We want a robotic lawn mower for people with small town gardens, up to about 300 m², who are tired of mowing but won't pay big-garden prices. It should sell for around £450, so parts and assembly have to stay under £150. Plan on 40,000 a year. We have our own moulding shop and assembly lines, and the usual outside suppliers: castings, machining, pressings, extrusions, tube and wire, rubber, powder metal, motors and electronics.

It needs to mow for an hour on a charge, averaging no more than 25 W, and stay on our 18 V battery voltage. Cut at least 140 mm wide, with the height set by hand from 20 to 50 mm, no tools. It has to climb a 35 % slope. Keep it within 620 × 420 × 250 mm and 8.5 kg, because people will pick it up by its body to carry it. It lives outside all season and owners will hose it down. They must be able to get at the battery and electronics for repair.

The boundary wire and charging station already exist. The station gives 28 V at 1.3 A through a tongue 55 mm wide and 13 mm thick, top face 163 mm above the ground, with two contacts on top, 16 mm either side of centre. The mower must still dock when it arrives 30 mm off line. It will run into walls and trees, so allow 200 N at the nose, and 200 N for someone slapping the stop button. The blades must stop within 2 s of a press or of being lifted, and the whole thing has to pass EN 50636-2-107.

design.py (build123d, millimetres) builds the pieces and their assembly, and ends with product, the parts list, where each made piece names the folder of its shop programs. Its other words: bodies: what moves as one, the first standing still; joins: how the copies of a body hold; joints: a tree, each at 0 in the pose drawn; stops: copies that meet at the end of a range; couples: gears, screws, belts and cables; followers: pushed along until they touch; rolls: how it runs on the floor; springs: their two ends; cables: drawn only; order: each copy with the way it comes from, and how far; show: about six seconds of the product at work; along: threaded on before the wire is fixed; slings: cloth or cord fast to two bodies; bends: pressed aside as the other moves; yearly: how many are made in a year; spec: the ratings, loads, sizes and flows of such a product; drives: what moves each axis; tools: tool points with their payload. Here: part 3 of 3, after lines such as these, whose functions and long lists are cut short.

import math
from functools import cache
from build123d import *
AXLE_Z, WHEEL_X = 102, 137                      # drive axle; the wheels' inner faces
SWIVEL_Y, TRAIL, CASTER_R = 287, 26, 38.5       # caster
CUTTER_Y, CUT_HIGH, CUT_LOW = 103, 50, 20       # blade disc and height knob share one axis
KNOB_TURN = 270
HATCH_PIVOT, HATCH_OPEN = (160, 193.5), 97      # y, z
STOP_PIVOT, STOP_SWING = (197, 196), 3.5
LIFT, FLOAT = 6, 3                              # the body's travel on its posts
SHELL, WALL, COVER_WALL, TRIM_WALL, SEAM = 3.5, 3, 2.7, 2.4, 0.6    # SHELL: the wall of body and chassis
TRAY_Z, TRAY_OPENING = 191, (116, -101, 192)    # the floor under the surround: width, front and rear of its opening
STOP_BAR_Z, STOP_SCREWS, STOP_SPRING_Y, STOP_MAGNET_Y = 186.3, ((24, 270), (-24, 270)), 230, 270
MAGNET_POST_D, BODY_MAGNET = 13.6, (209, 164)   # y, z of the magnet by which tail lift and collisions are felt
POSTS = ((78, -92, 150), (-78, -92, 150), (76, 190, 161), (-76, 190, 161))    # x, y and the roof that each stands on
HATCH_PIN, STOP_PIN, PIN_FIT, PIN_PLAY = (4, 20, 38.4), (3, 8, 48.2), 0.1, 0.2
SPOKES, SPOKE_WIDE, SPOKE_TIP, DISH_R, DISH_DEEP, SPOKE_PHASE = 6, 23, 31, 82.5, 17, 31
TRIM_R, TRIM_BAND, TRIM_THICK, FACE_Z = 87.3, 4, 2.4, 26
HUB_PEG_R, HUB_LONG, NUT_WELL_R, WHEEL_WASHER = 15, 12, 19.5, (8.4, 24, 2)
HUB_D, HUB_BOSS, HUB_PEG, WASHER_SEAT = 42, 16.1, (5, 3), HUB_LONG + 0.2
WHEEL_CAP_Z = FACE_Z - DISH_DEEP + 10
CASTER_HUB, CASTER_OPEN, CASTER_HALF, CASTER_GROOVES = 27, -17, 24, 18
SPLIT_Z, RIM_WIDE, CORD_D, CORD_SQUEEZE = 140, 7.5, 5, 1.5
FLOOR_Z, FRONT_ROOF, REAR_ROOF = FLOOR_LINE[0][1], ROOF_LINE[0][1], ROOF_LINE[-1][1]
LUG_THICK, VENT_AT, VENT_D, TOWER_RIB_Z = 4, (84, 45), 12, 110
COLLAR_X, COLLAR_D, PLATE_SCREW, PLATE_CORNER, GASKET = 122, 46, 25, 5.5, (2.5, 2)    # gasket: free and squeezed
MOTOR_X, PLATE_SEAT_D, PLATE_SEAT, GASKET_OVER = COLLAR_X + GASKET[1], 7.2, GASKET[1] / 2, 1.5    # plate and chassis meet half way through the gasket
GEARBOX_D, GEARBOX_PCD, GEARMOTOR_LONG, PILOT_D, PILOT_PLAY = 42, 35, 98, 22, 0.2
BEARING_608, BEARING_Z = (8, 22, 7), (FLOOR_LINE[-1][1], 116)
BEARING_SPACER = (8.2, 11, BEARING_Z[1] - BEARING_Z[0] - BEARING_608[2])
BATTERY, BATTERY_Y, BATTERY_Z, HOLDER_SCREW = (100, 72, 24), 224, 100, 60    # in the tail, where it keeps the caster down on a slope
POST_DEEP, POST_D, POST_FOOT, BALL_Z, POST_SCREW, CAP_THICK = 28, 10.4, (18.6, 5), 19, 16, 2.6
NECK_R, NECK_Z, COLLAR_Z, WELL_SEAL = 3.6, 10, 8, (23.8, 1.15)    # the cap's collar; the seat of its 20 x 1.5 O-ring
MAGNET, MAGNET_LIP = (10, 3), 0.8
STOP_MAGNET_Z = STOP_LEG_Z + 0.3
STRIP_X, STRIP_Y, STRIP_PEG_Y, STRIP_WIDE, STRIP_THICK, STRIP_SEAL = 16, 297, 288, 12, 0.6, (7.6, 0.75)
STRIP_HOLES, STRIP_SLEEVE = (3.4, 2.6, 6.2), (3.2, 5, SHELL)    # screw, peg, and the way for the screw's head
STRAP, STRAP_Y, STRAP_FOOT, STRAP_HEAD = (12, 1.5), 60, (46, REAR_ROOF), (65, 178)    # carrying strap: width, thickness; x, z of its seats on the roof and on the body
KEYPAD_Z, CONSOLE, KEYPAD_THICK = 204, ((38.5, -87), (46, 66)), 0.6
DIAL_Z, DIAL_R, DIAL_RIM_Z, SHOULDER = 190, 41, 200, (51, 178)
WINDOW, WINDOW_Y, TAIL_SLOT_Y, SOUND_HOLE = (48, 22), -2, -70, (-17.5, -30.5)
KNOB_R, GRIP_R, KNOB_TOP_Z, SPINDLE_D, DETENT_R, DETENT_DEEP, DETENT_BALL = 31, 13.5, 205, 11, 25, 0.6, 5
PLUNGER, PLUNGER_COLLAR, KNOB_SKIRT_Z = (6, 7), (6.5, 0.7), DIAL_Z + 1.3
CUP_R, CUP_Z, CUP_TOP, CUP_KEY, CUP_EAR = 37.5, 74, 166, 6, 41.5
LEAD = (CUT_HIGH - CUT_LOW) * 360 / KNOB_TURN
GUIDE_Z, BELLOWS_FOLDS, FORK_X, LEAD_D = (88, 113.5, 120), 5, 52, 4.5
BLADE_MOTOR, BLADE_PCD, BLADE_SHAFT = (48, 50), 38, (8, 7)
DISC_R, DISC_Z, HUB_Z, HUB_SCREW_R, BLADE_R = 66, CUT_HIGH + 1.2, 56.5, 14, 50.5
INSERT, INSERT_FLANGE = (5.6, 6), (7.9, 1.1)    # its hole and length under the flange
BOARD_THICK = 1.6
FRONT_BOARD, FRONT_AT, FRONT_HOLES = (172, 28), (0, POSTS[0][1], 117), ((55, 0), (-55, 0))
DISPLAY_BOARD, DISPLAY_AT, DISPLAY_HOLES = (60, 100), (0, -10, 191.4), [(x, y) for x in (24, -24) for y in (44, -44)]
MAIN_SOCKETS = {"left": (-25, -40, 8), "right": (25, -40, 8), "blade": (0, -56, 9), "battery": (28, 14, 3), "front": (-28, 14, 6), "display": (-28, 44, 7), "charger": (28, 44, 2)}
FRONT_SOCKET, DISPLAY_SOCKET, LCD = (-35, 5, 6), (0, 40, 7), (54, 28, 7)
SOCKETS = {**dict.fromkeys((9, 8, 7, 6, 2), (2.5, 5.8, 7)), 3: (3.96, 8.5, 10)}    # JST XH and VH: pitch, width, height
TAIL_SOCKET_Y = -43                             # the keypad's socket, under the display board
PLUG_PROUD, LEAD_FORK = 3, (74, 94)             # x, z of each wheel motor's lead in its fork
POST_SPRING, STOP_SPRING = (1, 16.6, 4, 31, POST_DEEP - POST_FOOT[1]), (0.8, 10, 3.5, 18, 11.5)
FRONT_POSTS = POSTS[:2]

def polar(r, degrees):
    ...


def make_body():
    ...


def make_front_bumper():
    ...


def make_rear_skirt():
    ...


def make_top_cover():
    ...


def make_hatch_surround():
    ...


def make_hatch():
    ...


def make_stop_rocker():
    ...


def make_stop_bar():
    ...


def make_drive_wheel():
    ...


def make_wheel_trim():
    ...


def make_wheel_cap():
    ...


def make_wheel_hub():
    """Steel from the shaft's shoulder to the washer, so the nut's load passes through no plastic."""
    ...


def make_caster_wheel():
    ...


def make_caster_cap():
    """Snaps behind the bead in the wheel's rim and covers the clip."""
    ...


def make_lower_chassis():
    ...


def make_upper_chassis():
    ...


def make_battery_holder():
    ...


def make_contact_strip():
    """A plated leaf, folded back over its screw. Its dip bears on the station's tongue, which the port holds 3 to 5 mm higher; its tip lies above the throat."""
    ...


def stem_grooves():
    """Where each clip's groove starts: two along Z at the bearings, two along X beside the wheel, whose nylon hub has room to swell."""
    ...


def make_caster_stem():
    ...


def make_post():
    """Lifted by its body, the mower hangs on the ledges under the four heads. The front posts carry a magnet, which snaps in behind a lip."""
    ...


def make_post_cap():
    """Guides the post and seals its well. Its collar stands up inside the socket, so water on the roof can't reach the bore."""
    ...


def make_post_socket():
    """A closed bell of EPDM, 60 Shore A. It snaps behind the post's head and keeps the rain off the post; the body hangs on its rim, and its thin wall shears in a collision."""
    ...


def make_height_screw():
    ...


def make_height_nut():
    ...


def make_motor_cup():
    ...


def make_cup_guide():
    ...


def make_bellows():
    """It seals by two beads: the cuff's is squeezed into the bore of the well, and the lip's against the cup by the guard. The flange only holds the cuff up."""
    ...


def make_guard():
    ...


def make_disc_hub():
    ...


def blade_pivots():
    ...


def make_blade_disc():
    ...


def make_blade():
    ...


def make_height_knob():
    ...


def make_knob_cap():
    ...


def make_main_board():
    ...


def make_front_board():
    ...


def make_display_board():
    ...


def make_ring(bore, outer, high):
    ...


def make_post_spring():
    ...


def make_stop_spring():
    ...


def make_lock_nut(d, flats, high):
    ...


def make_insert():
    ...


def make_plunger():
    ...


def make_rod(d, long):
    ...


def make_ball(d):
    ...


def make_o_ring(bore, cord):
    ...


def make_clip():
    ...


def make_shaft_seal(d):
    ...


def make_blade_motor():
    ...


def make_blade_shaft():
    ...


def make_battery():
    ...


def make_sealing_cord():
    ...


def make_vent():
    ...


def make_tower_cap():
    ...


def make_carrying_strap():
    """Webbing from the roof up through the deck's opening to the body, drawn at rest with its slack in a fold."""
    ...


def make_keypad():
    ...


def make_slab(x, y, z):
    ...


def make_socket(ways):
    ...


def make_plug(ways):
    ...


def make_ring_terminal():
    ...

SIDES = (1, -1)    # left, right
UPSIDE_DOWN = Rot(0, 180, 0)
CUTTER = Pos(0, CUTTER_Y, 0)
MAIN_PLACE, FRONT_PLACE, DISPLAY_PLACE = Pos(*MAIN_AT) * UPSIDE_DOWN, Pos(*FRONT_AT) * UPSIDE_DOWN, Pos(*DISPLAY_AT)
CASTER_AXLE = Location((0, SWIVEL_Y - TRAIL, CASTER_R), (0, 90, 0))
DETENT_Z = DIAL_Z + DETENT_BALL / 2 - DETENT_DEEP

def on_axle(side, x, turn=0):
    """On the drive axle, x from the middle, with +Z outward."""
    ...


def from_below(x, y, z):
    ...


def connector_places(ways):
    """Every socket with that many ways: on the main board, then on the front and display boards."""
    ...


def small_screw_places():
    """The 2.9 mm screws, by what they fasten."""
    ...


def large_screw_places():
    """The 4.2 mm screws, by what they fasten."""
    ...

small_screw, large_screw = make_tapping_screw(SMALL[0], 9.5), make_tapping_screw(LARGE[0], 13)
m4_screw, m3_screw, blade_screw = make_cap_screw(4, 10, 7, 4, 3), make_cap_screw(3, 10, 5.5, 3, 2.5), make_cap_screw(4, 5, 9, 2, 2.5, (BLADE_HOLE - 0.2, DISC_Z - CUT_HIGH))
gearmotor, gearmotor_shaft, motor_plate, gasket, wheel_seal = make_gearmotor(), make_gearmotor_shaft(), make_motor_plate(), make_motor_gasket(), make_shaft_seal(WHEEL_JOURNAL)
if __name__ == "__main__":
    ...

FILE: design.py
    wheel, trim, wheel_cap, wheel_hub, wheel_washer, wheel_nut = make_drive_wheel(), make_wheel_trim(), make_wheel_cap(), make_wheel_hub(), make_ring(*WHEEL_WASHER), make_lock_nut(8, 13, 9.2)
    inner_ring, outer_ring, clip = make_ring(BEARING_608[0], 12.5, BEARING_608[2]), make_ring(13, *BEARING_608[1:]), make_clip()
    post, post_cap, post_socket, post_spring, magnet = make_post(), make_post_cap(), make_post_socket(), make_post_spring(), make_rod(*MAGNET)
    blade, insert, hatch_pin, stop_pin = make_blade(), make_insert(), make_rod(*HATCH_PIN[:2]), make_rod(*STOP_PIN[:2])
    well_seal, strip_sleeve, carrying_strap = make_o_ring(20, 1.5), make_ring(*STRIP_SLEEVE), make_carrying_strap()
    strip, strip_seal, terminal, strip_nut = make_contact_strip(), make_o_ring(STRIP_SLEEVE[1], 1), make_ring_terminal(), make_lock_nut(3, 5.5, 4)
    sockets, plugs = {ways: make_socket(ways) for ways in SOCKETS}, {ways: make_plug(ways) for ways in SOCKETS}
    blade_places = [CUTTER * Rot(0, 0, k * 120) * Pos(BLADE_R, 0, CUT_HIGH) for k in range(3)]
    assembly = Compound(children=[
        Location() * make_lower_chassis(),  # Lower chassis-1
        Location() * make_upper_chassis(),  # Upper chassis-1
        Pos(0, 0, SPLIT_Z - CORD_D / 2) * make_sealing_cord(),  # Sealing cord-1
        Pos(*VENT_AT, FLOOR_Z) * make_vent(),  # Vent filter-1
        Location() * make_body(),  # Body-1
        Location() * make_front_bumper(),  # Front bumper-1
        Location() * make_rear_skirt(),  # Rear skirt-1
        Location() * make_top_cover(),  # Top cover-1
        Location() * make_hatch_surround(),  # Hatch surround-1
        Location() * make_hatch(),  # Hatch-1
        Location() * make_stop_rocker(),  # Stop rocker-1
        Location() * make_stop_bar(),  # Stop bar-1
        Pos(0, STOP_SPRING_Y, TRAY_Z) * make_stop_spring(),  # Stop spring-1
        Pos(0, STOP_SPRING_Y, TRAY_Z - COVER_WALL - 0.8) * make_ring(3.2, 9, 0.8),  # Stop washer-1
        *[Pos(s * (HATCH_PIN[2] + PIN_PLAY), *HATCH_PIVOT) * Rot(0, s * 90, 0) * hatch_pin for s in SIDES],  # Hatch pin
        *[Pos(s * (STOP_PIN[2] + PIN_PLAY), *STOP_PIVOT) * Rot(0, s * 90, 0) * stop_pin for s in SIDES],  # Stop pin
        *[Pos(*at) * post for at in POSTS],  # Post
        *[Pos(*at) * post_cap for at in POSTS],  # Post cap
        *[Pos(*at) * post_socket for at in POSTS],  # Post socket
        *[Pos(0, STRAP_Y, 0) * Rot(0, 0, 90 - s * 90) * carrying_strap for s in SIDES],  # Carrying strap
        *[Pos(x, y, z - POST_SPRING[4]) * post_spring for x, y, z in FRONT_POSTS],  # Post spring
        *[Pos(x, y, z - WELL_SEAL[1] / 2) * well_seal for x, y, z in POSTS],  # Well seal
        *[Pos(*at) * magnet for at in [*((x, y, z - POST_DEEP + MAGNET_LIP) for x, y, z in FRONT_POSTS), (0, STOP_MAGNET_Y, STOP_MAGNET_Z), (0, *BODY_MAGNET)]],  # Magnet
        *[on_axle(s, MOTOR_X) * gearmotor for s in SIDES],  # Gearmotor
        *[on_axle(s, MOTOR_X, SPOKE_PHASE) * gearmotor_shaft for s in SIDES],  # Gearmotor shaft
        *[on_axle(s, MOTOR_X) * motor_plate for s in SIDES],  # Motor plate
        *[on_axle(s, MOTOR_X - GASKET[0]) * gasket for s in SIDES],  # Motor gasket
        *[on_axle(s, MOTOR_X + WALL + 8) * UPSIDE_DOWN * wheel_seal for s in SIDES],  # Wheel shaft seal
        *[on_axle(s, WHEEL_X, SPOKE_PHASE) * wheel_hub for s in SIDES],  # Wheel hub
        *[on_axle(s, WHEEL_X, SPOKE_PHASE) * wheel for s in SIDES],  # Drive wheel
        *[on_axle(s, WHEEL_X + FACE_Z, SPOKE_PHASE) * trim for s in SIDES],  # Wheel trim
        *[on_axle(s, WHEEL_X + WASHER_SEAT) * wheel_washer for s in SIDES],  # Wheel washer
        *[on_axle(s, WHEEL_X + WASHER_SEAT + WHEEL_WASHER[2]) * wheel_nut for s in SIDES],  # Wheel nut
        *[on_axle(s, WHEEL_X + WHEEL_CAP_Z) * wheel_cap for s in SIDES],  # Wheel cap
        Pos(0, SWIVEL_Y, 0) * make_caster_stem(),  # Caster stem-1
        *[Pos(0, SWIVEL_Y, z) * inner_ring for z in BEARING_Z],  # Bearing inner ring
        *[Pos(0, SWIVEL_Y, z) * outer_ring for z in BEARING_Z],  # Bearing outer ring
        Pos(0, SWIVEL_Y, BEARING_Z[0] + BEARING_608[2]) * make_ring(*BEARING_SPACER),  # Bearing spacer-1
        *[place * clip for place in [*(Pos(0, SWIVEL_Y, z + 0.05) for z in stem_grooves()[0]), *(CASTER_AXLE * Pos(0, 0, x + 0.05) for x in stem_grooves()[1])]],  # Circlip
        Pos(0, SWIVEL_Y, TOWER_RIB_Z) * make_tower_cap(),  # Tower cap-1
        CASTER_AXLE * make_caster_wheel(),  # Caster wheel-1
        CASTER_AXLE * Pos(0, 0, CASTER_OPEN) * UPSIDE_DOWN * make_caster_cap(),  # Caster cap-1
        CUTTER * make_motor_cup(),  # Motor cup-1
        CUTTER * make_cup_guide(),  # Cup guide-1
        CUTTER * make_bellows(),  # Bellows-1
        CUTTER * make_height_nut(),  # Height nut-1
        CUTTER * make_height_screw(),  # Height screw-1
        CUTTER * make_height_knob(),  # Height knob-1
        CUTTER * Pos(0, 0, KNOB_TOP_Z) * make_knob_cap(),  # Knob cap-1
        CUTTER * Pos(0, 0, DIAL_Z - 0.4) * make_o_ring(SPINDLE_D, 2),  # Spindle seal-1
        CUTTER * Pos(DETENT_R, 0, DETENT_Z) * make_ball(DETENT_BALL),  # Detent ball-1
        CUTTER * Pos(DETENT_R, 0, KNOB_SKIRT_Z - PLUNGER_COLLAR[1]) * make_plunger(),  # Detent plunger-1
        CUTTER * Pos(0, 0, CUP_Z + WALL) * make_blade_motor(),  # Blade motor-1
        CUTTER * Pos(0, 0, CUP_Z + WALL) * make_blade_shaft(),  # Blade motor shaft-1
        CUTTER * Pos(0, 0, CUP_Z - 8) * make_shaft_seal(BLADE_SHAFT[0]),  # Blade shaft seal-1
        CUTTER * make_guard(),  # Guard-1
        CUTTER * make_disc_hub(),  # Disc hub-1
        CUTTER * make_blade_disc(),  # Blade disc-1
        *[place * blade for place in blade_places],  # Blade
        *[place * UPSIDE_DOWN * blade_screw for place in blade_places],  # Blade screw
        *[place * Pos(0, 0, DISC_Z - CUT_HIGH) * insert for place in blade_places],  # Insert
        Pos(0, BATTERY_Y, BATTERY_Z) * make_battery(),  # Battery-1
        Pos(0, BATTERY_Y, BATTERY_Z + BATTERY[2]) * make_battery_holder(),  # Battery holder-1
        MAIN_PLACE * make_main_board(),  # Main board-1
        FRONT_PLACE * make_front_board(),  # Front board-1
        DISPLAY_PLACE * make_display_board(),  # Display board-1
        Pos(0, WINDOW_Y, DISPLAY_AT[2] + BOARD_THICK) * make_slab(*LCD),  # Display-1
        Pos(0, 0, KEYPAD_Z) * make_keypad(),  # Keypad-1
        Pos(0, WINDOW_Y, KEYPAD_Z) * make_slab(*WINDOW, KEYPAD_THICK),  # Keypad window-1
        *[place * sockets[8] for place in connector_places(8)],  # Motor socket
        *[place * plugs[8] for place in connector_places(8)],  # Motor plug
        *[place * sockets[9] for place in connector_places(9)],  # Blade socket
        *[place * plugs[9] for place in connector_places(9)],  # Blade plug
        *[place * sockets[7] for place in connector_places(7)],  # Display socket
        *[place * plugs[7] for place in connector_places(7)],  # Display plug
        *[place * sockets[6] for place in connector_places(6)],  # Signal socket
        *[place * plugs[6] for place in connector_places(6)],  # Signal plug
        *[place * sockets[3] for place in connector_places(3)],  # Battery socket
        *[place * plugs[3] for place in connector_places(3)],  # Battery plug
        *[place * sockets[2] for place in connector_places(2)],  # Charge socket
        *[place * plugs[2] for place in connector_places(2)],  # Charge plug
        *[Pos(s * STRIP_X, STRIP_Y, REAR_ROOF) * strip for s in SIDES],  # Contact strip
        *[Pos(s * STRIP_X, STRIP_Y, REAR_ROOF - STRIP_SEAL[1] / 2) * strip_seal for s in SIDES],  # Strip seal
        *[Pos(s * STRIP_X, STRIP_Y, REAR_ROOF - SHELL) * strip_sleeve for s in SIDES],  # Strip sleeve
        *[from_below(s * STRIP_X, STRIP_Y, REAR_ROOF - SHELL) * Rot(0, 0, 90 + s * 90) * terminal for s in SIDES],  # Ring terminal
        *[from_below(s * STRIP_X, STRIP_Y, REAR_ROOF - SHELL - 0.8) * strip_nut for s in SIDES],  # Strip nut
        *[place * m3_screw for place in [*(CUTTER * from_below(*polar(BLADE_PCD / 2, a), CUP_Z) for a in range(0, 360, 90)), *(Pos(s * STRIP_X, STRIP_Y, REAR_ROOF + STRIP_THICK) for s in SIDES)]],  # Screw M3
        *[place * m4_screw for place in [*(on_axle(s, MOTOR_X + WALL, a) * Pos(GEARBOX_PCD / 2, 0) for s in SIDES for a in range(0, 360, 90)), CUTTER * from_below(0, 0, HUB_Z)]],  # Screw M4
        *[place * small_screw for places in small_screw_places().values() for place in places],  # Small screw
        *[place * large_screw for places in large_screw_places().values() for place in places],  # Large screw
    ])


# ================================================================ product
def copies(name, *numbers):
    return [f"{name}-{n}" for n in numbers or (1,)]


def ones(*names):
    return [f"{name}-1" for name in names]


def numbered(name, places):
    """The copies' names for each use of a screw."""
    named, first = {}, 1
    for use, group in places.items():
        named[use], first = copies(name, *range(first, first + len(group))), first + len(group)
    return named


def made(name, material, finish, **more):
    return {name: {"folder": name.lower().replace(" ", "_"), "material": material, "finish": finish, **more}}


def bought(name, sold_as, material, finish, grams, **more):
    return {name: {"bought": sold_as, "material": material, "finish": finish, "grams": grams, **more}}


def tapped(d, pitch, start, end, male=False):
    return {"male": male, "d": d, "pitch": pitch, "from": list(start), "to": list(end)}


def put(names, way, travel=40, **more):
    return {"put": names if isinstance(names, list) else [names], "from": list(way), "travel": travel, **more}


def group(name, first, *steps):
    return {"group": name, "steps": [{"put": first if isinstance(first, list) else [first]}, *steps]}


def hinge(name, on, moves, at, axis, **more):
    return {"name": name, "type": "hinge", "on": on, "moves": moves, "at": list(at), "axis": list(axis), **more}


def slide(name, on, moves, at, axis, limits, **more):
    return {**hinge(name, on, moves, at, axis, **more), "type": "slide", "range": list(limits)}


def lead(d, *points, finish="black plastic"):
    """A cable through points (x, y, z), each with an optional direction and, first, an optional body."""
    points = [p if isinstance(p[0], str) else ("chassis", *p) for p in points]
    ways = [Vector(*p[4]) if len(p) > 4 else Vector(*b[1:4]) - Vector(*a[1:4]) for a, p, b in zip(points[:1] + points, points, points[1:] + points[-1:])]
    return {"d": d, "finish": finish, "through": [[p[0], list(p[1:4]), list(way.normalized())] for p, way in zip(points, ways)]}


def plug_at(name, way=(0, 0, 1)):
    """Where a lead enters its plug on the main board."""
    x, y, ways = MAIN_SOCKETS[name]
    return (*(MAIN_PLACE * Pos(x, y, BOARD_THICK + SOCKETS[ways][2] + PLUG_PROUD)).position, way)


SMALL_SCREWS, LARGE_SCREWS = numbered("Small screw", small_screw_places()), numbered("Large screw", large_screw_places())
ABOVE, BELOW, LEFT, RIGHT, AHEAD, ASTERN = (0, 0, 1), (0, 0, -1), (1, 0, 0), (-1, 0, 0), (0, -1, 0), (0, 1, 0)
GREY, DARK, BLACK, ORANGE = "#57585a plastic", "#4b4a4a plastic", "#232325 plastic", "#f7811e plastic"
GEARMOTOR = "brushless gear motor 42 mm, 18 V, planetary 100:1, 35 rpm, 2 N m rated, 4.5 N m peak, 6 ohm, 3 Hall sensors, 10 mm shaft with two flats and M8 end"
BLADE_DRIVE = "brushless motor 48 mm, 18 V, 2500 rpm, 0.08 N m rated, 0.13 N m peak, 2.2 ohm, 3 Hall sensors"
DETENT = "press-fit spring plunger 6 x 7, stainless, 5 mm ball, 6 to 12 N"
BEARING = "sealed ball bearing 608-2RS, 8 x 22 x 7"
KEYPAD = "membrane keypad, 9 keys, self-adhesive, with clear window and 10-way tail, 100 long"
WHEELS = {"left": (1, LEFT), "right": (2, RIGHT)}
CONNECTORS = {"Motor": ("XH", 8, 2), "Blade": ("XH", 9, 1), "Display": ("XH", 7, 2), "Signal": ("XH", 6, 2), "Battery": ("VH", 3, 1), "Charge": ("XH", 2, 1)}    # series, ways, copies
MAIN_BOARD_SOCKETS = [*copies("Motor socket", 1, 2), *ones("Blade socket", "Display socket", "Signal socket", "Battery socket", "Charge socket")]
FOUR = (1, 2, 3, 4)

product = {
    "name": "Robotic lawn mower",
    "yearly": 40000,
    "pieces": {
        **made("Body", "ASA", GREY), **made("Front bumper", "ASA", GREY), **made("Rear skirt", "ASA", GREY), **made("Top cover", "ASA", ORANGE),
        **made("Hatch surround", "ASA", DARK), **made("Hatch", "ASA", GREY), **made("Stop rocker", "ASA", GREY), **made("Stop bar", "ASA", "#e0281c plastic"),
        **made("Lower chassis", "PC-ABS", BLACK), **made("Upper chassis", "PC-ABS", BLACK), **made("Motor plate", "PA6-GF30", BLACK), **made("Motor gasket", "rubber EPDM", "black rubber"),
        **made("Drive wheel", "PP-GF30", BLACK), **made("Wheel trim", "ASA", "#c3c4c6 plastic"), **made("Wheel cap", "PP", BLACK), **made("Wheel hub", "sintered steel", "zinc steel"),
        **made("Caster stem", "mild steel S235", "zinc steel"), **made("Caster wheel", "PA6", "#38383a plastic"), **made("Caster cap", "PA6", "#38383a plastic"),
        **made("Post", "acetal (POM)", "white plastic"), **made("Post cap", "PA6-GF30", BLACK), **made("Post socket", "rubber EPDM", "black rubber"), **made("Post spring", "stainless steel 304", "stainless steel"),
        **made("Motor cup", "PA6-GF30", BLACK), **made("Cup guide", "acetal (POM)", "white plastic"), **made("Bellows", "rubber EPDM", "black rubber"), **made("Guard", "PP", BLACK),
        **made("Height nut", "PA6-GF30", BLACK), **made("Height screw", "acetal (POM)", "white plastic"), **made("Height knob", "ASA", BLACK), **made("Knob cap", "ASA", ORANGE),
        **made("Stop spring", "stainless steel 304", "stainless steel"),
        **made("Disc hub", "PA6-GF30", BLACK), **made("Blade disc", "PA6-GF30", BLACK), **made("Blade", "stainless steel 420", "stainless steel"),
        **made("Battery holder", "PC-ABS", BLACK), **made("Contact strip", "phosphor bronze", "nickel"),
        **made("Main board", "FR4", "green"), **made("Front board", "FR4", "green"), **made("Display board", "FR4", "green"),
        **bought("Gearmotor", GEARMOTOR, "steel", "zinc steel", 620, threads=[tapped(4, 0.7, (*polar(GEARBOX_PCD / 2, a), 0), (*polar(GEARBOX_PCD / 2, a), -9)) for a in range(0, 360, 90)]),
        **bought("Gearmotor shaft", GEARMOTOR, "hardened stainless steel", "stainless steel", 43, threads=[tapped(8, 1.25, (0, 0, WHEEL_X - MOTOR_X + HUB_LONG - 0.5), (0, 0, WHEEL_X - MOTOR_X + HUB_LONG + 12.5), True)]),
        **bought("Blade motor", BLADE_DRIVE, "steel", "zinc steel", 400, threads=[tapped(3, 0.5, (*polar(BLADE_PCD / 2, a), 0), (*polar(BLADE_PCD / 2, a), 8.5)) for a in range(0, 360, 90)]),
        **bought("Blade motor shaft", BLADE_DRIVE, "hardened stainless steel", "stainless steel", 23, threads=[tapped(4, 0.7, (0, 0, HUB_Z + 2 - CUP_Z - WALL), (0, 0, HUB_Z + 13 - CUP_Z - WALL))]),
        **bought("Wheel shaft seal", "rotary shaft seal 12 x 22 x 7, type A, nbr", "rubber", "black rubber", 4.2), **bought("Blade shaft seal", "rotary shaft seal 8 x 22 x 7, type A, nbr", "rubber", "black rubber", 5),
        **bought("Battery", "lithium-ion battery pack 18 V 2.1 Ah, five 18650 cells, with protection board and thermistor", "plastic", BLACK, 300),
        **bought("Sealing cord", "sealing strip, EPDM foam cord 5 mm", "foam", "light grey rubber", 8), **bought("Vent filter", "snap-in membrane vent 12 mm, with its gasket", "PA6", BLACK, 1),
        **bought("Display", "graphic LCD module 128 x 48 with backlight, SPI, 3.3 V", "glass", "#6f7a72 plastic", 14),
        **bought("Keypad", KEYPAD, "PET", DARK, 8), **bought("Keypad window", KEYPAD, "PET", "clear", 1),
        **bought("Blade screw", "blade shoulder screw M4 x 5, shoulder 5.5 x 1.2, hardened, with thread lock", "stainless steel", "stainless steel", 1.6,
                 threads=[tapped(4, 0.7, (0, 0, CUT_HIGH - DISC_Z), (0, 0, CUT_HIGH - DISC_Z - 5), True)]),
        **{name: entry for d, pitch, grams in ((3, 0.5, 0.9), (4, 0.7, 1.8)) for name, entry in bought(
            f"Screw M{d}", f"self-sealing socket cap screw M{d} x 10, A2, with O-ring under the head and thread lock patch", "stainless steel", "stainless steel", grams,
            threads=[tapped(d, pitch, (0, 0, 0), (0, 0, -10), True)]).items()},
        **bought("Hatch pin", "parallel pin ISO 2338 4 x 20", "stainless steel", "stainless steel", 2),
        **bought("Stop pin", "parallel pin ISO 2338 3 x 8", "stainless steel", "stainless steel", 0.4),
        **bought("Circlip", "external circlip DIN 471 8 x 0.8", "stainless steel", "stainless steel", 0.2, flexible=True),
        **bought("Detent plunger", DETENT, "stainless steel", "stainless steel", 0.6), **bought("Detent ball", DETENT, "stainless steel", "stainless steel", 0.5),
        **bought("Insert", "flanged heat-set insert M4 x 7.1, knurl 6.3 for a 5.6 hole, flange 7.9", "brass", "brass", 1.1, threads=[tapped(4, 0.7, (0, 0, 0), (0, 0, INSERT[1] + INSERT_FLANGE[1]))]),
        **bought("Strip sleeve", "spacer sleeve 3.2 x 5 x 3.5, tinned brass", "brass", "tin", 0.3),
        **bought("Tower cap", "push-on end cap 27 x 19, EPDM", "rubber", "black rubber", 4),
        **bought("Carrying strap", "polyester webbing strap 12 x 1.5, 53 long, with an eyelet for a 4.2 mm screw at each end, to hold 500 N", "PET", BLACK, 2, flexible=True),
        **bought("Wheel washer", "large washer ISO 7093 M8", "stainless steel", "stainless steel", 6), **bought("Stop washer", "large washer ISO 7093 M3", "stainless steel", "stainless steel", 0.4),
        **bought("Bearing inner ring", BEARING, "stainless steel", "stainless steel", 4), **bought("Bearing outer ring", BEARING, "stainless steel", "stainless steel", 8),
        **bought("Bearing spacer", "bearing spacer 8.2 x 11 x 14", "aluminium", "aluminium", 1.6), **bought("Ring terminal", "crimp ring terminal M3", "tinned copper", "tin", 0.5),
        **{name: entry for kind, (series, ways, _) in CONNECTORS.items() for part in ("socket", "plug")
           for name, entry in bought(f"{kind} {part}", f"JST {series} keyed {part}, {ways} ways", "PA6", "white plastic", 0.2 * ways).items()},
        **{name: {"bought": size, "finish": "stainless steel"} for name, size in {
            "Small screw": "TAPPING 2.9x9.5", "Large screw": "TAPPING 4.2x13", "Wheel nut": "ISO7040 M8", "Strip nut": "ISO10511 M3"}.items()},
        "Magnet": {"bought": "MAGNET 10x3"}, "Spindle seal": {"bought": "ORING 11x2"}, "Strip seal": {"bought": "ORING 5x1"}, "Well seal": {"bought": "ORING 20x1.5"},
    },
    "bodies": {
        "chassis": ones("Lower chassis", "Upper chassis"),
        **{f"{side} wheel": [f"{name}-{n}" for name in ("Gearmotor shaft", "Wheel hub", "Drive wheel", "Wheel trim", "Wheel washer", "Wheel nut", "Wheel cap")] for side, (n, _) in WHEELS.items()},
        "caster fork": [*ones("Caster stem", "Bearing spacer"), *copies("Bearing inner ring", 1, 2), *copies("Circlip", *FOUR)],
        "caster wheel": ones("Caster wheel", "Caster cap"),
        "cutting unit": [*ones("Motor cup", "Height nut", "Blade motor", "Blade shaft seal", "Guard"), *copies("Screw M3", *FOUR), *SMALL_SCREWS["nut"], *SMALL_SCREWS["guard"]],
        "disc": [*ones("Blade motor shaft", "Disc hub", "Blade disc"), "Screw M4-9", *copies("Blade screw", 1, 2, 3), *copies("Insert", 1, 2, 3), *SMALL_SCREWS["disc"]],
        **{f"blade {n}": [f"Blade-{n}"] for n in (1, 2, 3)},
        "knob": [*ones("Height screw", "Height knob", "Knob cap", "Detent plunger"), *LARGE_SCREWS["knob"]],
        "detent": ["Detent ball-1"],
        "posts": [*copies("Post", *FOUR), *copies("Magnet", 1, 2)],
        "body": [*ones("Body", "Front bumper", "Rear skirt", "Top cover", "Hatch surround", "Stop spring"), "Magnet-4", *copies("Post socket", *FOUR), *LARGE_SCREWS["bumper"], *LARGE_SCREWS["skirt"], *LARGE_SCREWS["strap head"], *SMALL_SCREWS["surround"]],
        "hatch": ["Hatch-1", *copies("Hatch pin", 1, 2)],
        "stop button": [*ones("Stop rocker", "Stop bar", "Stop washer"), "Magnet-3", *copies("Stop pin", 1, 2), *SMALL_SCREWS["bar"], *SMALL_SCREWS["stop"]],
    },
    "joins": [
        ["Top cover-1", "Body-1", "snap"], ["Vent filter-1", "Lower chassis-1", "snap"], ["Keypad-1", "Upper chassis-1", "glue"], ["Knob cap-1", "Height knob-1", "snap"],
        ["Caster cap-1", "Caster wheel-1", "snap"], ["Tower cap-1", "Lower chassis-1", "press"], ["Magnet-3", "Stop rocker-1", "glue"], ["Magnet-4", "Top cover-1", "glue"],
        ["Detent plunger-1", "Height knob-1", "press"], ["Display-1", "Display board-1", "solder"],
        *([f"{a}-{n}", f"{b}-{n}", how] for n in (1, 2) for a, b, how in (("Wheel trim", "Drive wheel", "snap"), ("Wheel cap", "Wheel washer", "snap"), ("Magnet", "Post", "snap"))),
        # The seals' rubber jackets are sold 0.3 oversize and are drawn as fitted
        ["Blade shaft seal-1", "Motor cup-1", "press"], *([f"Wheel shaft seal-{n}", f"Motor plate-{n}", "press"] for n in (1, 2)),
        *([f"Bearing outer ring-{n}", "Lower chassis-1", "press"] for n in (1, 2)),    # the tower's shoulders and the stem's clips also hold each one both ways
        *([f"Circlip-{n}", "Caster stem-1", "snap"] for n in FOUR),
        *([f"Insert-{n}", "Blade disc-1", "press"] for n in (1, 2, 3)),    # melted in from above, so a blade pulls the flange onto its boss; the knurl, 0.35 deep in the plastic, is left undrawn
        *([f"Post socket-{n}", "Body-1", "snap"] for n in FOUR),
        *([socket, "Main board-1", "solder"] for socket in MAIN_BOARD_SOCKETS), ["Signal socket-2", "Front board-1", "solder"], ["Display socket-2", "Display board-1", "solder"],
        *([f"{kind} plug-{n + 1}", f"{kind} socket-{n + 1}", "press"] for kind, (_, _, count) in CONNECTORS.items() for n in range(count)),    # held by their own locking ramps
    ],

    "joints": [
        *(hinge(f"{side} wheel", "chassis", f"{side} wheel", (way[0] * WHEEL_X, 0, AXLE_Z), LEFT) for side, (_, way) in WHEELS.items()),
        hinge("caster swivel", "chassis", "caster fork", (0, SWIVEL_Y, BEARING_Z[0]), ABOVE),
        hinge("caster roll", "caster fork", "caster wheel", CASTER_AXLE.position, LEFT),
        hinge("height knob", "chassis", "knob", (0, CUTTER_Y, DIAL_Z), ABOVE, range=[0, KNOB_TURN], holds_by=["Detent ball-1", "Upper chassis-1"]),
        slide("detent", "knob", "detent", (DETENT_R, CUTTER_Y, DETENT_Z), ABOVE, (0, DETENT_DEEP + 0.2)),
        slide("cutting height", "chassis", "cutting unit", (0, CUTTER_Y, GUIDE_Z[1]), ABOVE, (CUT_LOW - CUT_HIGH, 0)),
        hinge("blade disc", "cutting unit", "disc", (0, CUTTER_Y, CUP_Z), ABOVE),
        *(hinge(f"blade {n + 1}", "disc", f"blade {n + 1}", (x, CUTTER_Y + y, CUT_HIGH), ABOVE) for n, (x, y) in enumerate(blade_pivots())),
        slide("body lift", "chassis", "posts", POSTS[0], ABOVE, (0, LIFT)),
        slide("body float", "posts", "body", (*POSTS[0][:2], POSTS[0][2] + BALL_Z), ASTERN, (-FLOAT, FLOAT)),    # the rubber sockets shear, sideways as well; nothing slides
        hinge("hatch", "body", "hatch", (0, *HATCH_PIVOT), RIGHT, range=[0, HATCH_OPEN], holds_by="hand"),    # its weight keeps it shut, and open past centre
        hinge("stop button", "body", "stop button", (0, *STOP_PIVOT), RIGHT, range=[0, STOP_SWING]),
    ],
    "stops": [
        *({"joint": "height knob", "at": at, "between": ["Height knob-1", "Upper chassis-1"]} for at in (0, KNOB_TURN)),
        {"joint": "body lift", "at": 0, "between": ["Post-1", "Upper chassis-1"]}, {"joint": "body lift", "at": LIFT, "between": ["Post-1", "Post cap-1"]},
        *({"joint": "hatch", "at": at, "between": ["Hatch-1", "Hatch surround-1"]} for at in (0, HATCH_OPEN)),
        {"joint": "stop button", "at": 0, "between": ["Stop washer-1", "Top cover-1"]}, {"joint": "stop button", "at": STOP_SWING, "between": ["Stop rocker-1", "Upper chassis-1"]},
    ],
    "couples": [{"follows": "cutting height", "drive": "height knob", "ratio": -LEAD / 360, "between": ["Height nut-1", "Height screw-1"]}],
    "followers": [{"joint": "detent", "between": ["Detent ball-1", "Upper chassis-1"], "toward": -1}],
    "slings": [["Bellows-1", "chassis", "cutting unit"],    # rubber that stretches and pulls the unit up a little
               *([f"Carrying strap-{n}", "chassis", "body"] for n in (1, 2))],    # slack webbing that leaves the body's lift and float free
    "bends": [[f"Post socket-{n}", f"Post-{n}"] for n in FOUR],
    "springs": [
        *({"copy": f"Post spring-{n + 1}", "from": ["posts", [x, y, z - POST_SPRING[4]]], "to": ["chassis", [x, y, z]]} for n, (x, y, z) in enumerate(FRONT_POSTS)),
        {"copy": "Stop spring-1", "from": ["body", [0, STOP_SPRING_Y, TRAY_Z]], "to": ["stop button", [0, STOP_SPRING_Y, TRAY_Z + STOP_SPRING[4]]]},
    ],
    "rolls": {"along": list(AHEAD), "wheels": [["left wheel", "Drive wheel-1"], ["right wheel", "Drive wheel-2"], ["caster roll", "Caster wheel-1"]]},
    "drives": [
        *({"joint": f"{side} wheel", "by": [f"Gearmotor-{n}", f"Gearmotor shaft-{n}"], "rated": 2, "peak": 4.5, "speed": 210} for side, (n, _) in WHEELS.items()),
        {"joint": "blade disc", "by": ["Blade motor-1", "Blade motor shaft-1"], "rated": 0.08, "peak": 0.13, "speed": 15000},
    ],
    "tools": [{"on": "Blade disc-1", "at": [0, CUTTER_Y, CUT_HIGH], "payload_kg": 0}],
    # Supply rails, all on the main board:
    #   18 V, 6 A peak, from the battery through its VH plug (10 A), a 7.5 A fuse and the main switch, a MOSFET: the three motor drivers and the logic converter.
    #     The on/off key closes the switch and the processor holds it. Switched off, or when the pack runs low, nothing draws on the battery.
    #   28 V, 1.3 A, from the station through the contact strips, brass sleeves, ring terminals and the charge plug: the logic converter, behind a damping resistor, and a 40 V MOSFET
    #     switch that charges the battery at the station's current limit. The station alone starts the processor, so a pack that has cut out is charged too.
    #   3.3 V, 0.5 A, from the logic converter: processor and its clock crystal, stop latch, all sensors, the motors' Hall sensors, front and display boards.
    # Loads and inputs:
    #   Left and right gearmotor, 0.8 A rated, 1.7 A peak, 2 A braking: a DRV8313 each (2.5 A); an 8-core lead (3 phases, 3 Hall signals, supply, ground) to an 8-way XH plug (3 A).
    #   Blade motor, 1.5 A rated, 2.4 A peak, 2.1 A braking: the third DRV8313; the same lead, with a slack loop for the cutting height, to a 9-way plug.
    #   Stop button: a Hall sensor on the main board reads its magnet through the roof, and the mower runs only while the field is that of a button at rest.
    #     A press, a lifted tail or a missing cover clears a latch. Without the processor, that shorts the wheel motors, resets the blade's driver and switches in
    #     its brake resistors. Only the GO key sets the latch again. The processor clears it on lift, tilt or loss of the loop signal.
    #     A press acts at once. A weak field resets the blade's driver and switches in its brake resistors at once, also without the processor,
    #     but must last before it clears the latch, so the hop of the tail in a collision only interrupts the cut.
    #   Tail lift and collision: a three-axis Hall sensor on the main board under the cover's magnet. Nose lift: a Hall sensor under each front post, on the front board.
    #   All four magnets are fitted with the south pole down.
    #   Loop coils: two on the front board (6-core lead), one at the tail of the main board. Display, keypad and buzzer: display board, 7-core lead.
    # The leads of motors and battery have service loops, so that the lid can lie open beside the tub.
    "cables": [
        *(lead(LEAD_D, (s * 36, GEARBOX_D / 2 - 2, AXLE_Z, ASTERN), (s * 54, 42, 99), (s * 71, 72, 95), (s * LEAD_FORK[0], CUTTER_Y, LEAD_FORK[1], ASTERN), (s * 66, 140, 92, ASTERN), (s * 82, 157, 88, (s, 0, 0)), (s * 98, 140, 85, AHEAD),
               (s * 100, 66, 82, AHEAD), (s * 100, 49, 98, ABOVE), (s * 98, 66, 114, ASTERN), (s * 90, 135, 112), (s * 68, 172, 112), (s * 44, 184, 118), plug_at(side)) for side, s in zip(WHEELS, SIDES)),
        lead(LEAD_D, ("cutting unit", 0, CUTTER_Y - BLADE_MOTOR[0] / 2, 112, (0, -1, 2)), ("cutting unit", 0, CUTTER_Y - 30.5, 135, ABOVE), ("cutting unit", 0, CUTTER_Y - 30.5, CUP_TOP + 2, ABOVE),
             (0, 56, 183, AHEAD), (0, 38, 164, BELOW), (22, 34, 133), (48, 66, 130), (FORK_X, CUTTER_Y, GUIDE_Z[1] + WALL + LEAD_D, ASTERN), (56, 135, 124), (54, 159, 112), (44, 166, 90), (16, 168, 82), (-68, 168, 75, RIGHT),
             (-83, 168, 90, ABOVE), (-68, 168, 105, LEFT), (-14, 168, 116), plug_at("blade")),
        lead(LEAD_D, (0, BATTERY_Y - BATTERY[1] / 2, BATTERY_Z + BATTERY[2] / 2, AHEAD), (14, 174, 112, LEFT), (58, 179, 105, LEFT), (73, 179, 90, BELOW), (58, 179, 75, RIGHT), (-44, 179, 76), (-72, 192, 97), (-72, 226, 116),
             (-62, 252, 125, ASTERN), (-45, 269, 126.5, LEFT), (-28, 252, 126.5, AHEAD), plug_at("battery"), finish="red plastic"),
        lead(3.5, (-FRONT_SOCKET[0], FRONT_AT[1] + FRONT_SOCKET[1], FRONT_AT[2] - BOARD_THICK - 10, (1, 0, -1)), (72, -84, 92), (90, -50, 112), (90, 0, 132), (90, 70, 124), (84, 150, 120), (60, 184, 127), (36, 206, 134), (28, 227, 132.5, ASTERN), plug_at("front"), finish="light grey plastic"),
        lead(3.5, (0, DISPLAY_AT[1] + DISPLAY_SOCKET[1], DISPLAY_AT[2] - 10, BELOW), (-14, 28, 160), (-40, 36, 138), (-66, 100, 132), (-58, 165, 128), (-40, 205, 134), (-8, 238, 134), (18, 260, 130), plug_at("display"), finish="light grey plastic"),
        *(lead(1.8, (s * (STRIP_X + 12.5), STRIP_Y, REAR_ROOF - SHELL - 1.7, (s, 0, 0)), (s * 38, STRIP_Y - 1, 146, BELOW), (-10 + s * 24, 272, 133), plug_at("charger"), finish=colour) for s, colour in zip(SIDES, ("red plastic", "black plastic"))),
        lead(0.3, (0, TAIL_SLOT_Y, KEYPAD_Z, BELOW), (0, TAIL_SLOT_Y, 185, BELOW), (0, TAIL_SLOT_Y - 4, 165, BELOW), (0, TAIL_SLOT_Y + 2, 155, ASTERN), (0, TAIL_SLOT_Y + 8, 165, ABOVE), (0, TAIL_SLOT_Y + 5, 184, ABOVE),
             (0, DISPLAY_AT[1] + TAIL_SOCKET_Y - 4, DISPLAY_AT[2] - 1, ASTERN), finish="light grey plastic"),
    ],
    "order": [
        group("bellows unit", "Cup guide-1", put("Motor cup-1", ABOVE, 110), put("Bellows-1", BELOW, 60), put(ones("Blade motor", "Blade motor shaft"), ABOVE, 120), put(copies("Screw M3", *FOUR), BELOW),
              put("Blade shaft seal-1", BELOW), put("Height nut-1", ABOVE), put(SMALL_SCREWS["nut"], ABOVE), put("Height screw-1", ABOVE, 48, lead=LEAD, at=[0, CUTTER_Y, 0])),
        *(group(f"{side} drive", f"Motor plate-{n}", put([f"Gearmotor-{n}", f"Gearmotor shaft-{n}"], [-v for v in way], 60), put(copies("Screw M4", *range(4 * n - 3, 4 * n + 1)), way), put(f"Wheel shaft seal-{n}", way),
                put(f"Motor gasket-{n}", [-v for v in way], 110)) for side, (n, way) in WHEELS.items()),
        group("caster", "Caster stem-1", put("Circlip-1", ABOVE, 40), put("Circlip-3", RIGHT, 55), put("Caster wheel-1", RIGHT, 60), put("Circlip-4", RIGHT, 15), put("Caster cap-1", RIGHT)),
        group("main board", "Main board-1", put(MAIN_BOARD_SOCKETS, BELOW)),
        group("front board", "Front board-1", put("Signal socket-2", BELOW)),
        group("display board", "Display board-1", put("Display-1", ABOVE), put("Display socket-2", BELOW)),
        *(group(f"post {n}", f"Post-{n}", put(f"Magnet-{n}", BELOW)) for n in (1, 2)),
        *(group(f"{side} wheel", f"Drive wheel-{n}", put(f"Wheel trim-{n}", way)) for side, (n, way) in WHEELS.items()),
        group("disc", "Blade disc-1", put(copies("Insert", 1, 2, 3), ABOVE), put("Disc hub-1", ABOVE), put(SMALL_SCREWS["disc"], BELOW)),
        group("body", "Body-1", put("Front bumper-1", AHEAD, 60), put(LARGE_SCREWS["bumper"], BELOW, 110), put("Rear skirt-1", ASTERN, 260), put(LARGE_SCREWS["skirt"], BELOW, 130), put(copies("Post socket", *FOUR), BELOW, 140)),
        group("stop button", "Stop rocker-1", put("Magnet-3", BELOW), put("Stop bar-1", ABOVE), put(SMALL_SCREWS["bar"], BELOW)),
        group("console", "Hatch surround-1", put("Hatch-1", ABOVE), put("@stop button", ABOVE, 60), *(put([f"Hatch pin-{n}", f"Stop pin-{n}"], way) for n, way in WHEELS.values())),
        group("cover", "Top cover-1", put("Magnet-4", BELOW), put("Stop spring-1", ABOVE), put("@console", ABOVE, 60), put(SMALL_SCREWS["surround"], BELOW), put("Stop washer-1", BELOW), put(SMALL_SCREWS["stop"], BELOW)),
        group("knob", "Height knob-1", put(ones("Detent plunger", "Detent ball"), BELOW)),
        # The tub stands in a nest whose pad holds the motor cup at its highest until the knob's screw is in.
        {"put": ["Lower chassis-1"]},
        put("Vent filter-1", BELOW), put(ones("Bearing outer ring", "Bearing inner ring"), BELOW), put("Bearing spacer-1", ABOVE), put(["Bearing outer ring-2", "Bearing inner ring-2"], ABOVE),
        put("@caster", BELOW, 70), put("Circlip-2", ABOVE, 30), put("Tower cap-1", ABOVE),
        put("@bellows unit", ABOVE, 90), put(LARGE_SCREWS["guide"], ABOVE, 100),
        *(step for side, (_, way) in WHEELS.items() for step in (put(f"@{side} drive", way, 120), put(LARGE_SCREWS[f"{side} plate"], way))),
        put("Battery-1", ABOVE, 90), put("Battery holder-1", ABOVE, 60), put(LARGE_SCREWS["holder"], ABOVE, 70), put("Sealing cord-1", ABOVE),
        # The lid is fitted out upside down beside the tub, where the leads of motors and battery reach their sockets; it is then turned over onto the tub.
        group("upper half", "Upper chassis-1", put(ones("Keypad", "Keypad window"), ABOVE), put(copies("Strip sleeve", 1, 2), ABOVE), put(copies("Strip seal", 1, 2), ABOVE), put(copies("Contact strip", 1, 2), ABOVE),
              put(copies("Screw M3", 5, 6), ABOVE), put(copies("Ring terminal", 1, 2), BELOW), put(copies("Strip nut", 1, 2), BELOW),
              put("@post 1", ABOVE, 60), put("@post 2", ABOVE, 60), put(copies("Post", 3, 4), ABOVE, 60), put(copies("Post spring", 1, 2), ABOVE, 60), put(copies("Well seal", *FOUR), ABOVE, 60),
              put(copies("Post cap", *FOUR), ABOVE, 60), put(SMALL_SCREWS["post cap"], ABOVE),
              put("@display board", BELOW, 90), put("@front board", BELOW), put("@main board", BELOW), put(SMALL_SCREWS["board"], BELOW, 80),
              put([f"{kind} plug-{n + 1}" for kind, (_, _, count) in CONNECTORS.items() for n in range(count)], BELOW, 80)),
        put("@upper half", ABOVE, 100), put(LARGE_SCREWS["chassis"], BELOW, 100),
        put("Spindle seal-1", ABOVE), put("@knob", ABOVE), put(LARGE_SCREWS["knob"], ABOVE), put("Knob cap-1", ABOVE),
        *(put(name, way) for side, (n, way) in WHEELS.items() for name in (f"Wheel hub-{n}", f"@{side} wheel", f"Wheel washer-{n}", f"Wheel nut-{n}", f"Wheel cap-{n}")),
        put("@body", ABOVE, 190), put(copies("Carrying strap", 1, 2), ABOVE, 60), put(LARGE_SCREWS["strap foot"] + LARGE_SCREWS["strap head"], ABOVE, 60), put("@cover", ABOVE, 70),
        put("Guard-1", BELOW), put(SMALL_SCREWS["guard"], BELOW), put("@disc", BELOW), put("Screw M4-9", BELOW), put(copies("Blade", 1, 2, 3), BELOW), put(copies("Blade screw", 1, 2, 3), BELOW),
    ],
    "show": [
        {"move": {"hatch": HATCH_OPEN}, "seconds": 0.8},
        {"move": {"height knob": 180}, "seconds": 0.8},
        {"move": {"hatch": 0, "caster swivel": 180}, "seconds": 0.8},
        {"move": {"roll": 600, "blade disc": -2880}, "seconds": 2.2, "steady": True},
        {"move": {"body float": FLOAT, "blade disc": -3240}, "seconds": 0.3, "steady": True},
        {"move": {"body float": 0, "roll": 400, "caster swivel": 360, "blade disc": -4320}, "seconds": 1, "steady": True},
        {"move": {"stop button": STOP_SWING, "blade disc": -4500}, "seconds": 0.4},
        {"move": {"stop button": 0}, "seconds": 0.3},
    ],
    "spec": {"size": [380, 550, 230], "grams": 7300, "volts": 18, "watts": 25, "run_hours": 1,
             "work": [{"drive": "height knob", "by": "hand", "out": "cutting height", "travel": CUT_HIGH - CUT_LOW, "newtons": 30}],
             # Estimates: running into a wall at full speed, and a slap on the stop button.
             "loads": [{"on": "Front bumper-1", "newtons": 200, "way": list(ASTERN), "at": [0, -184, 95]}, {"joint": "stop button", "newtons": 200}]},
}
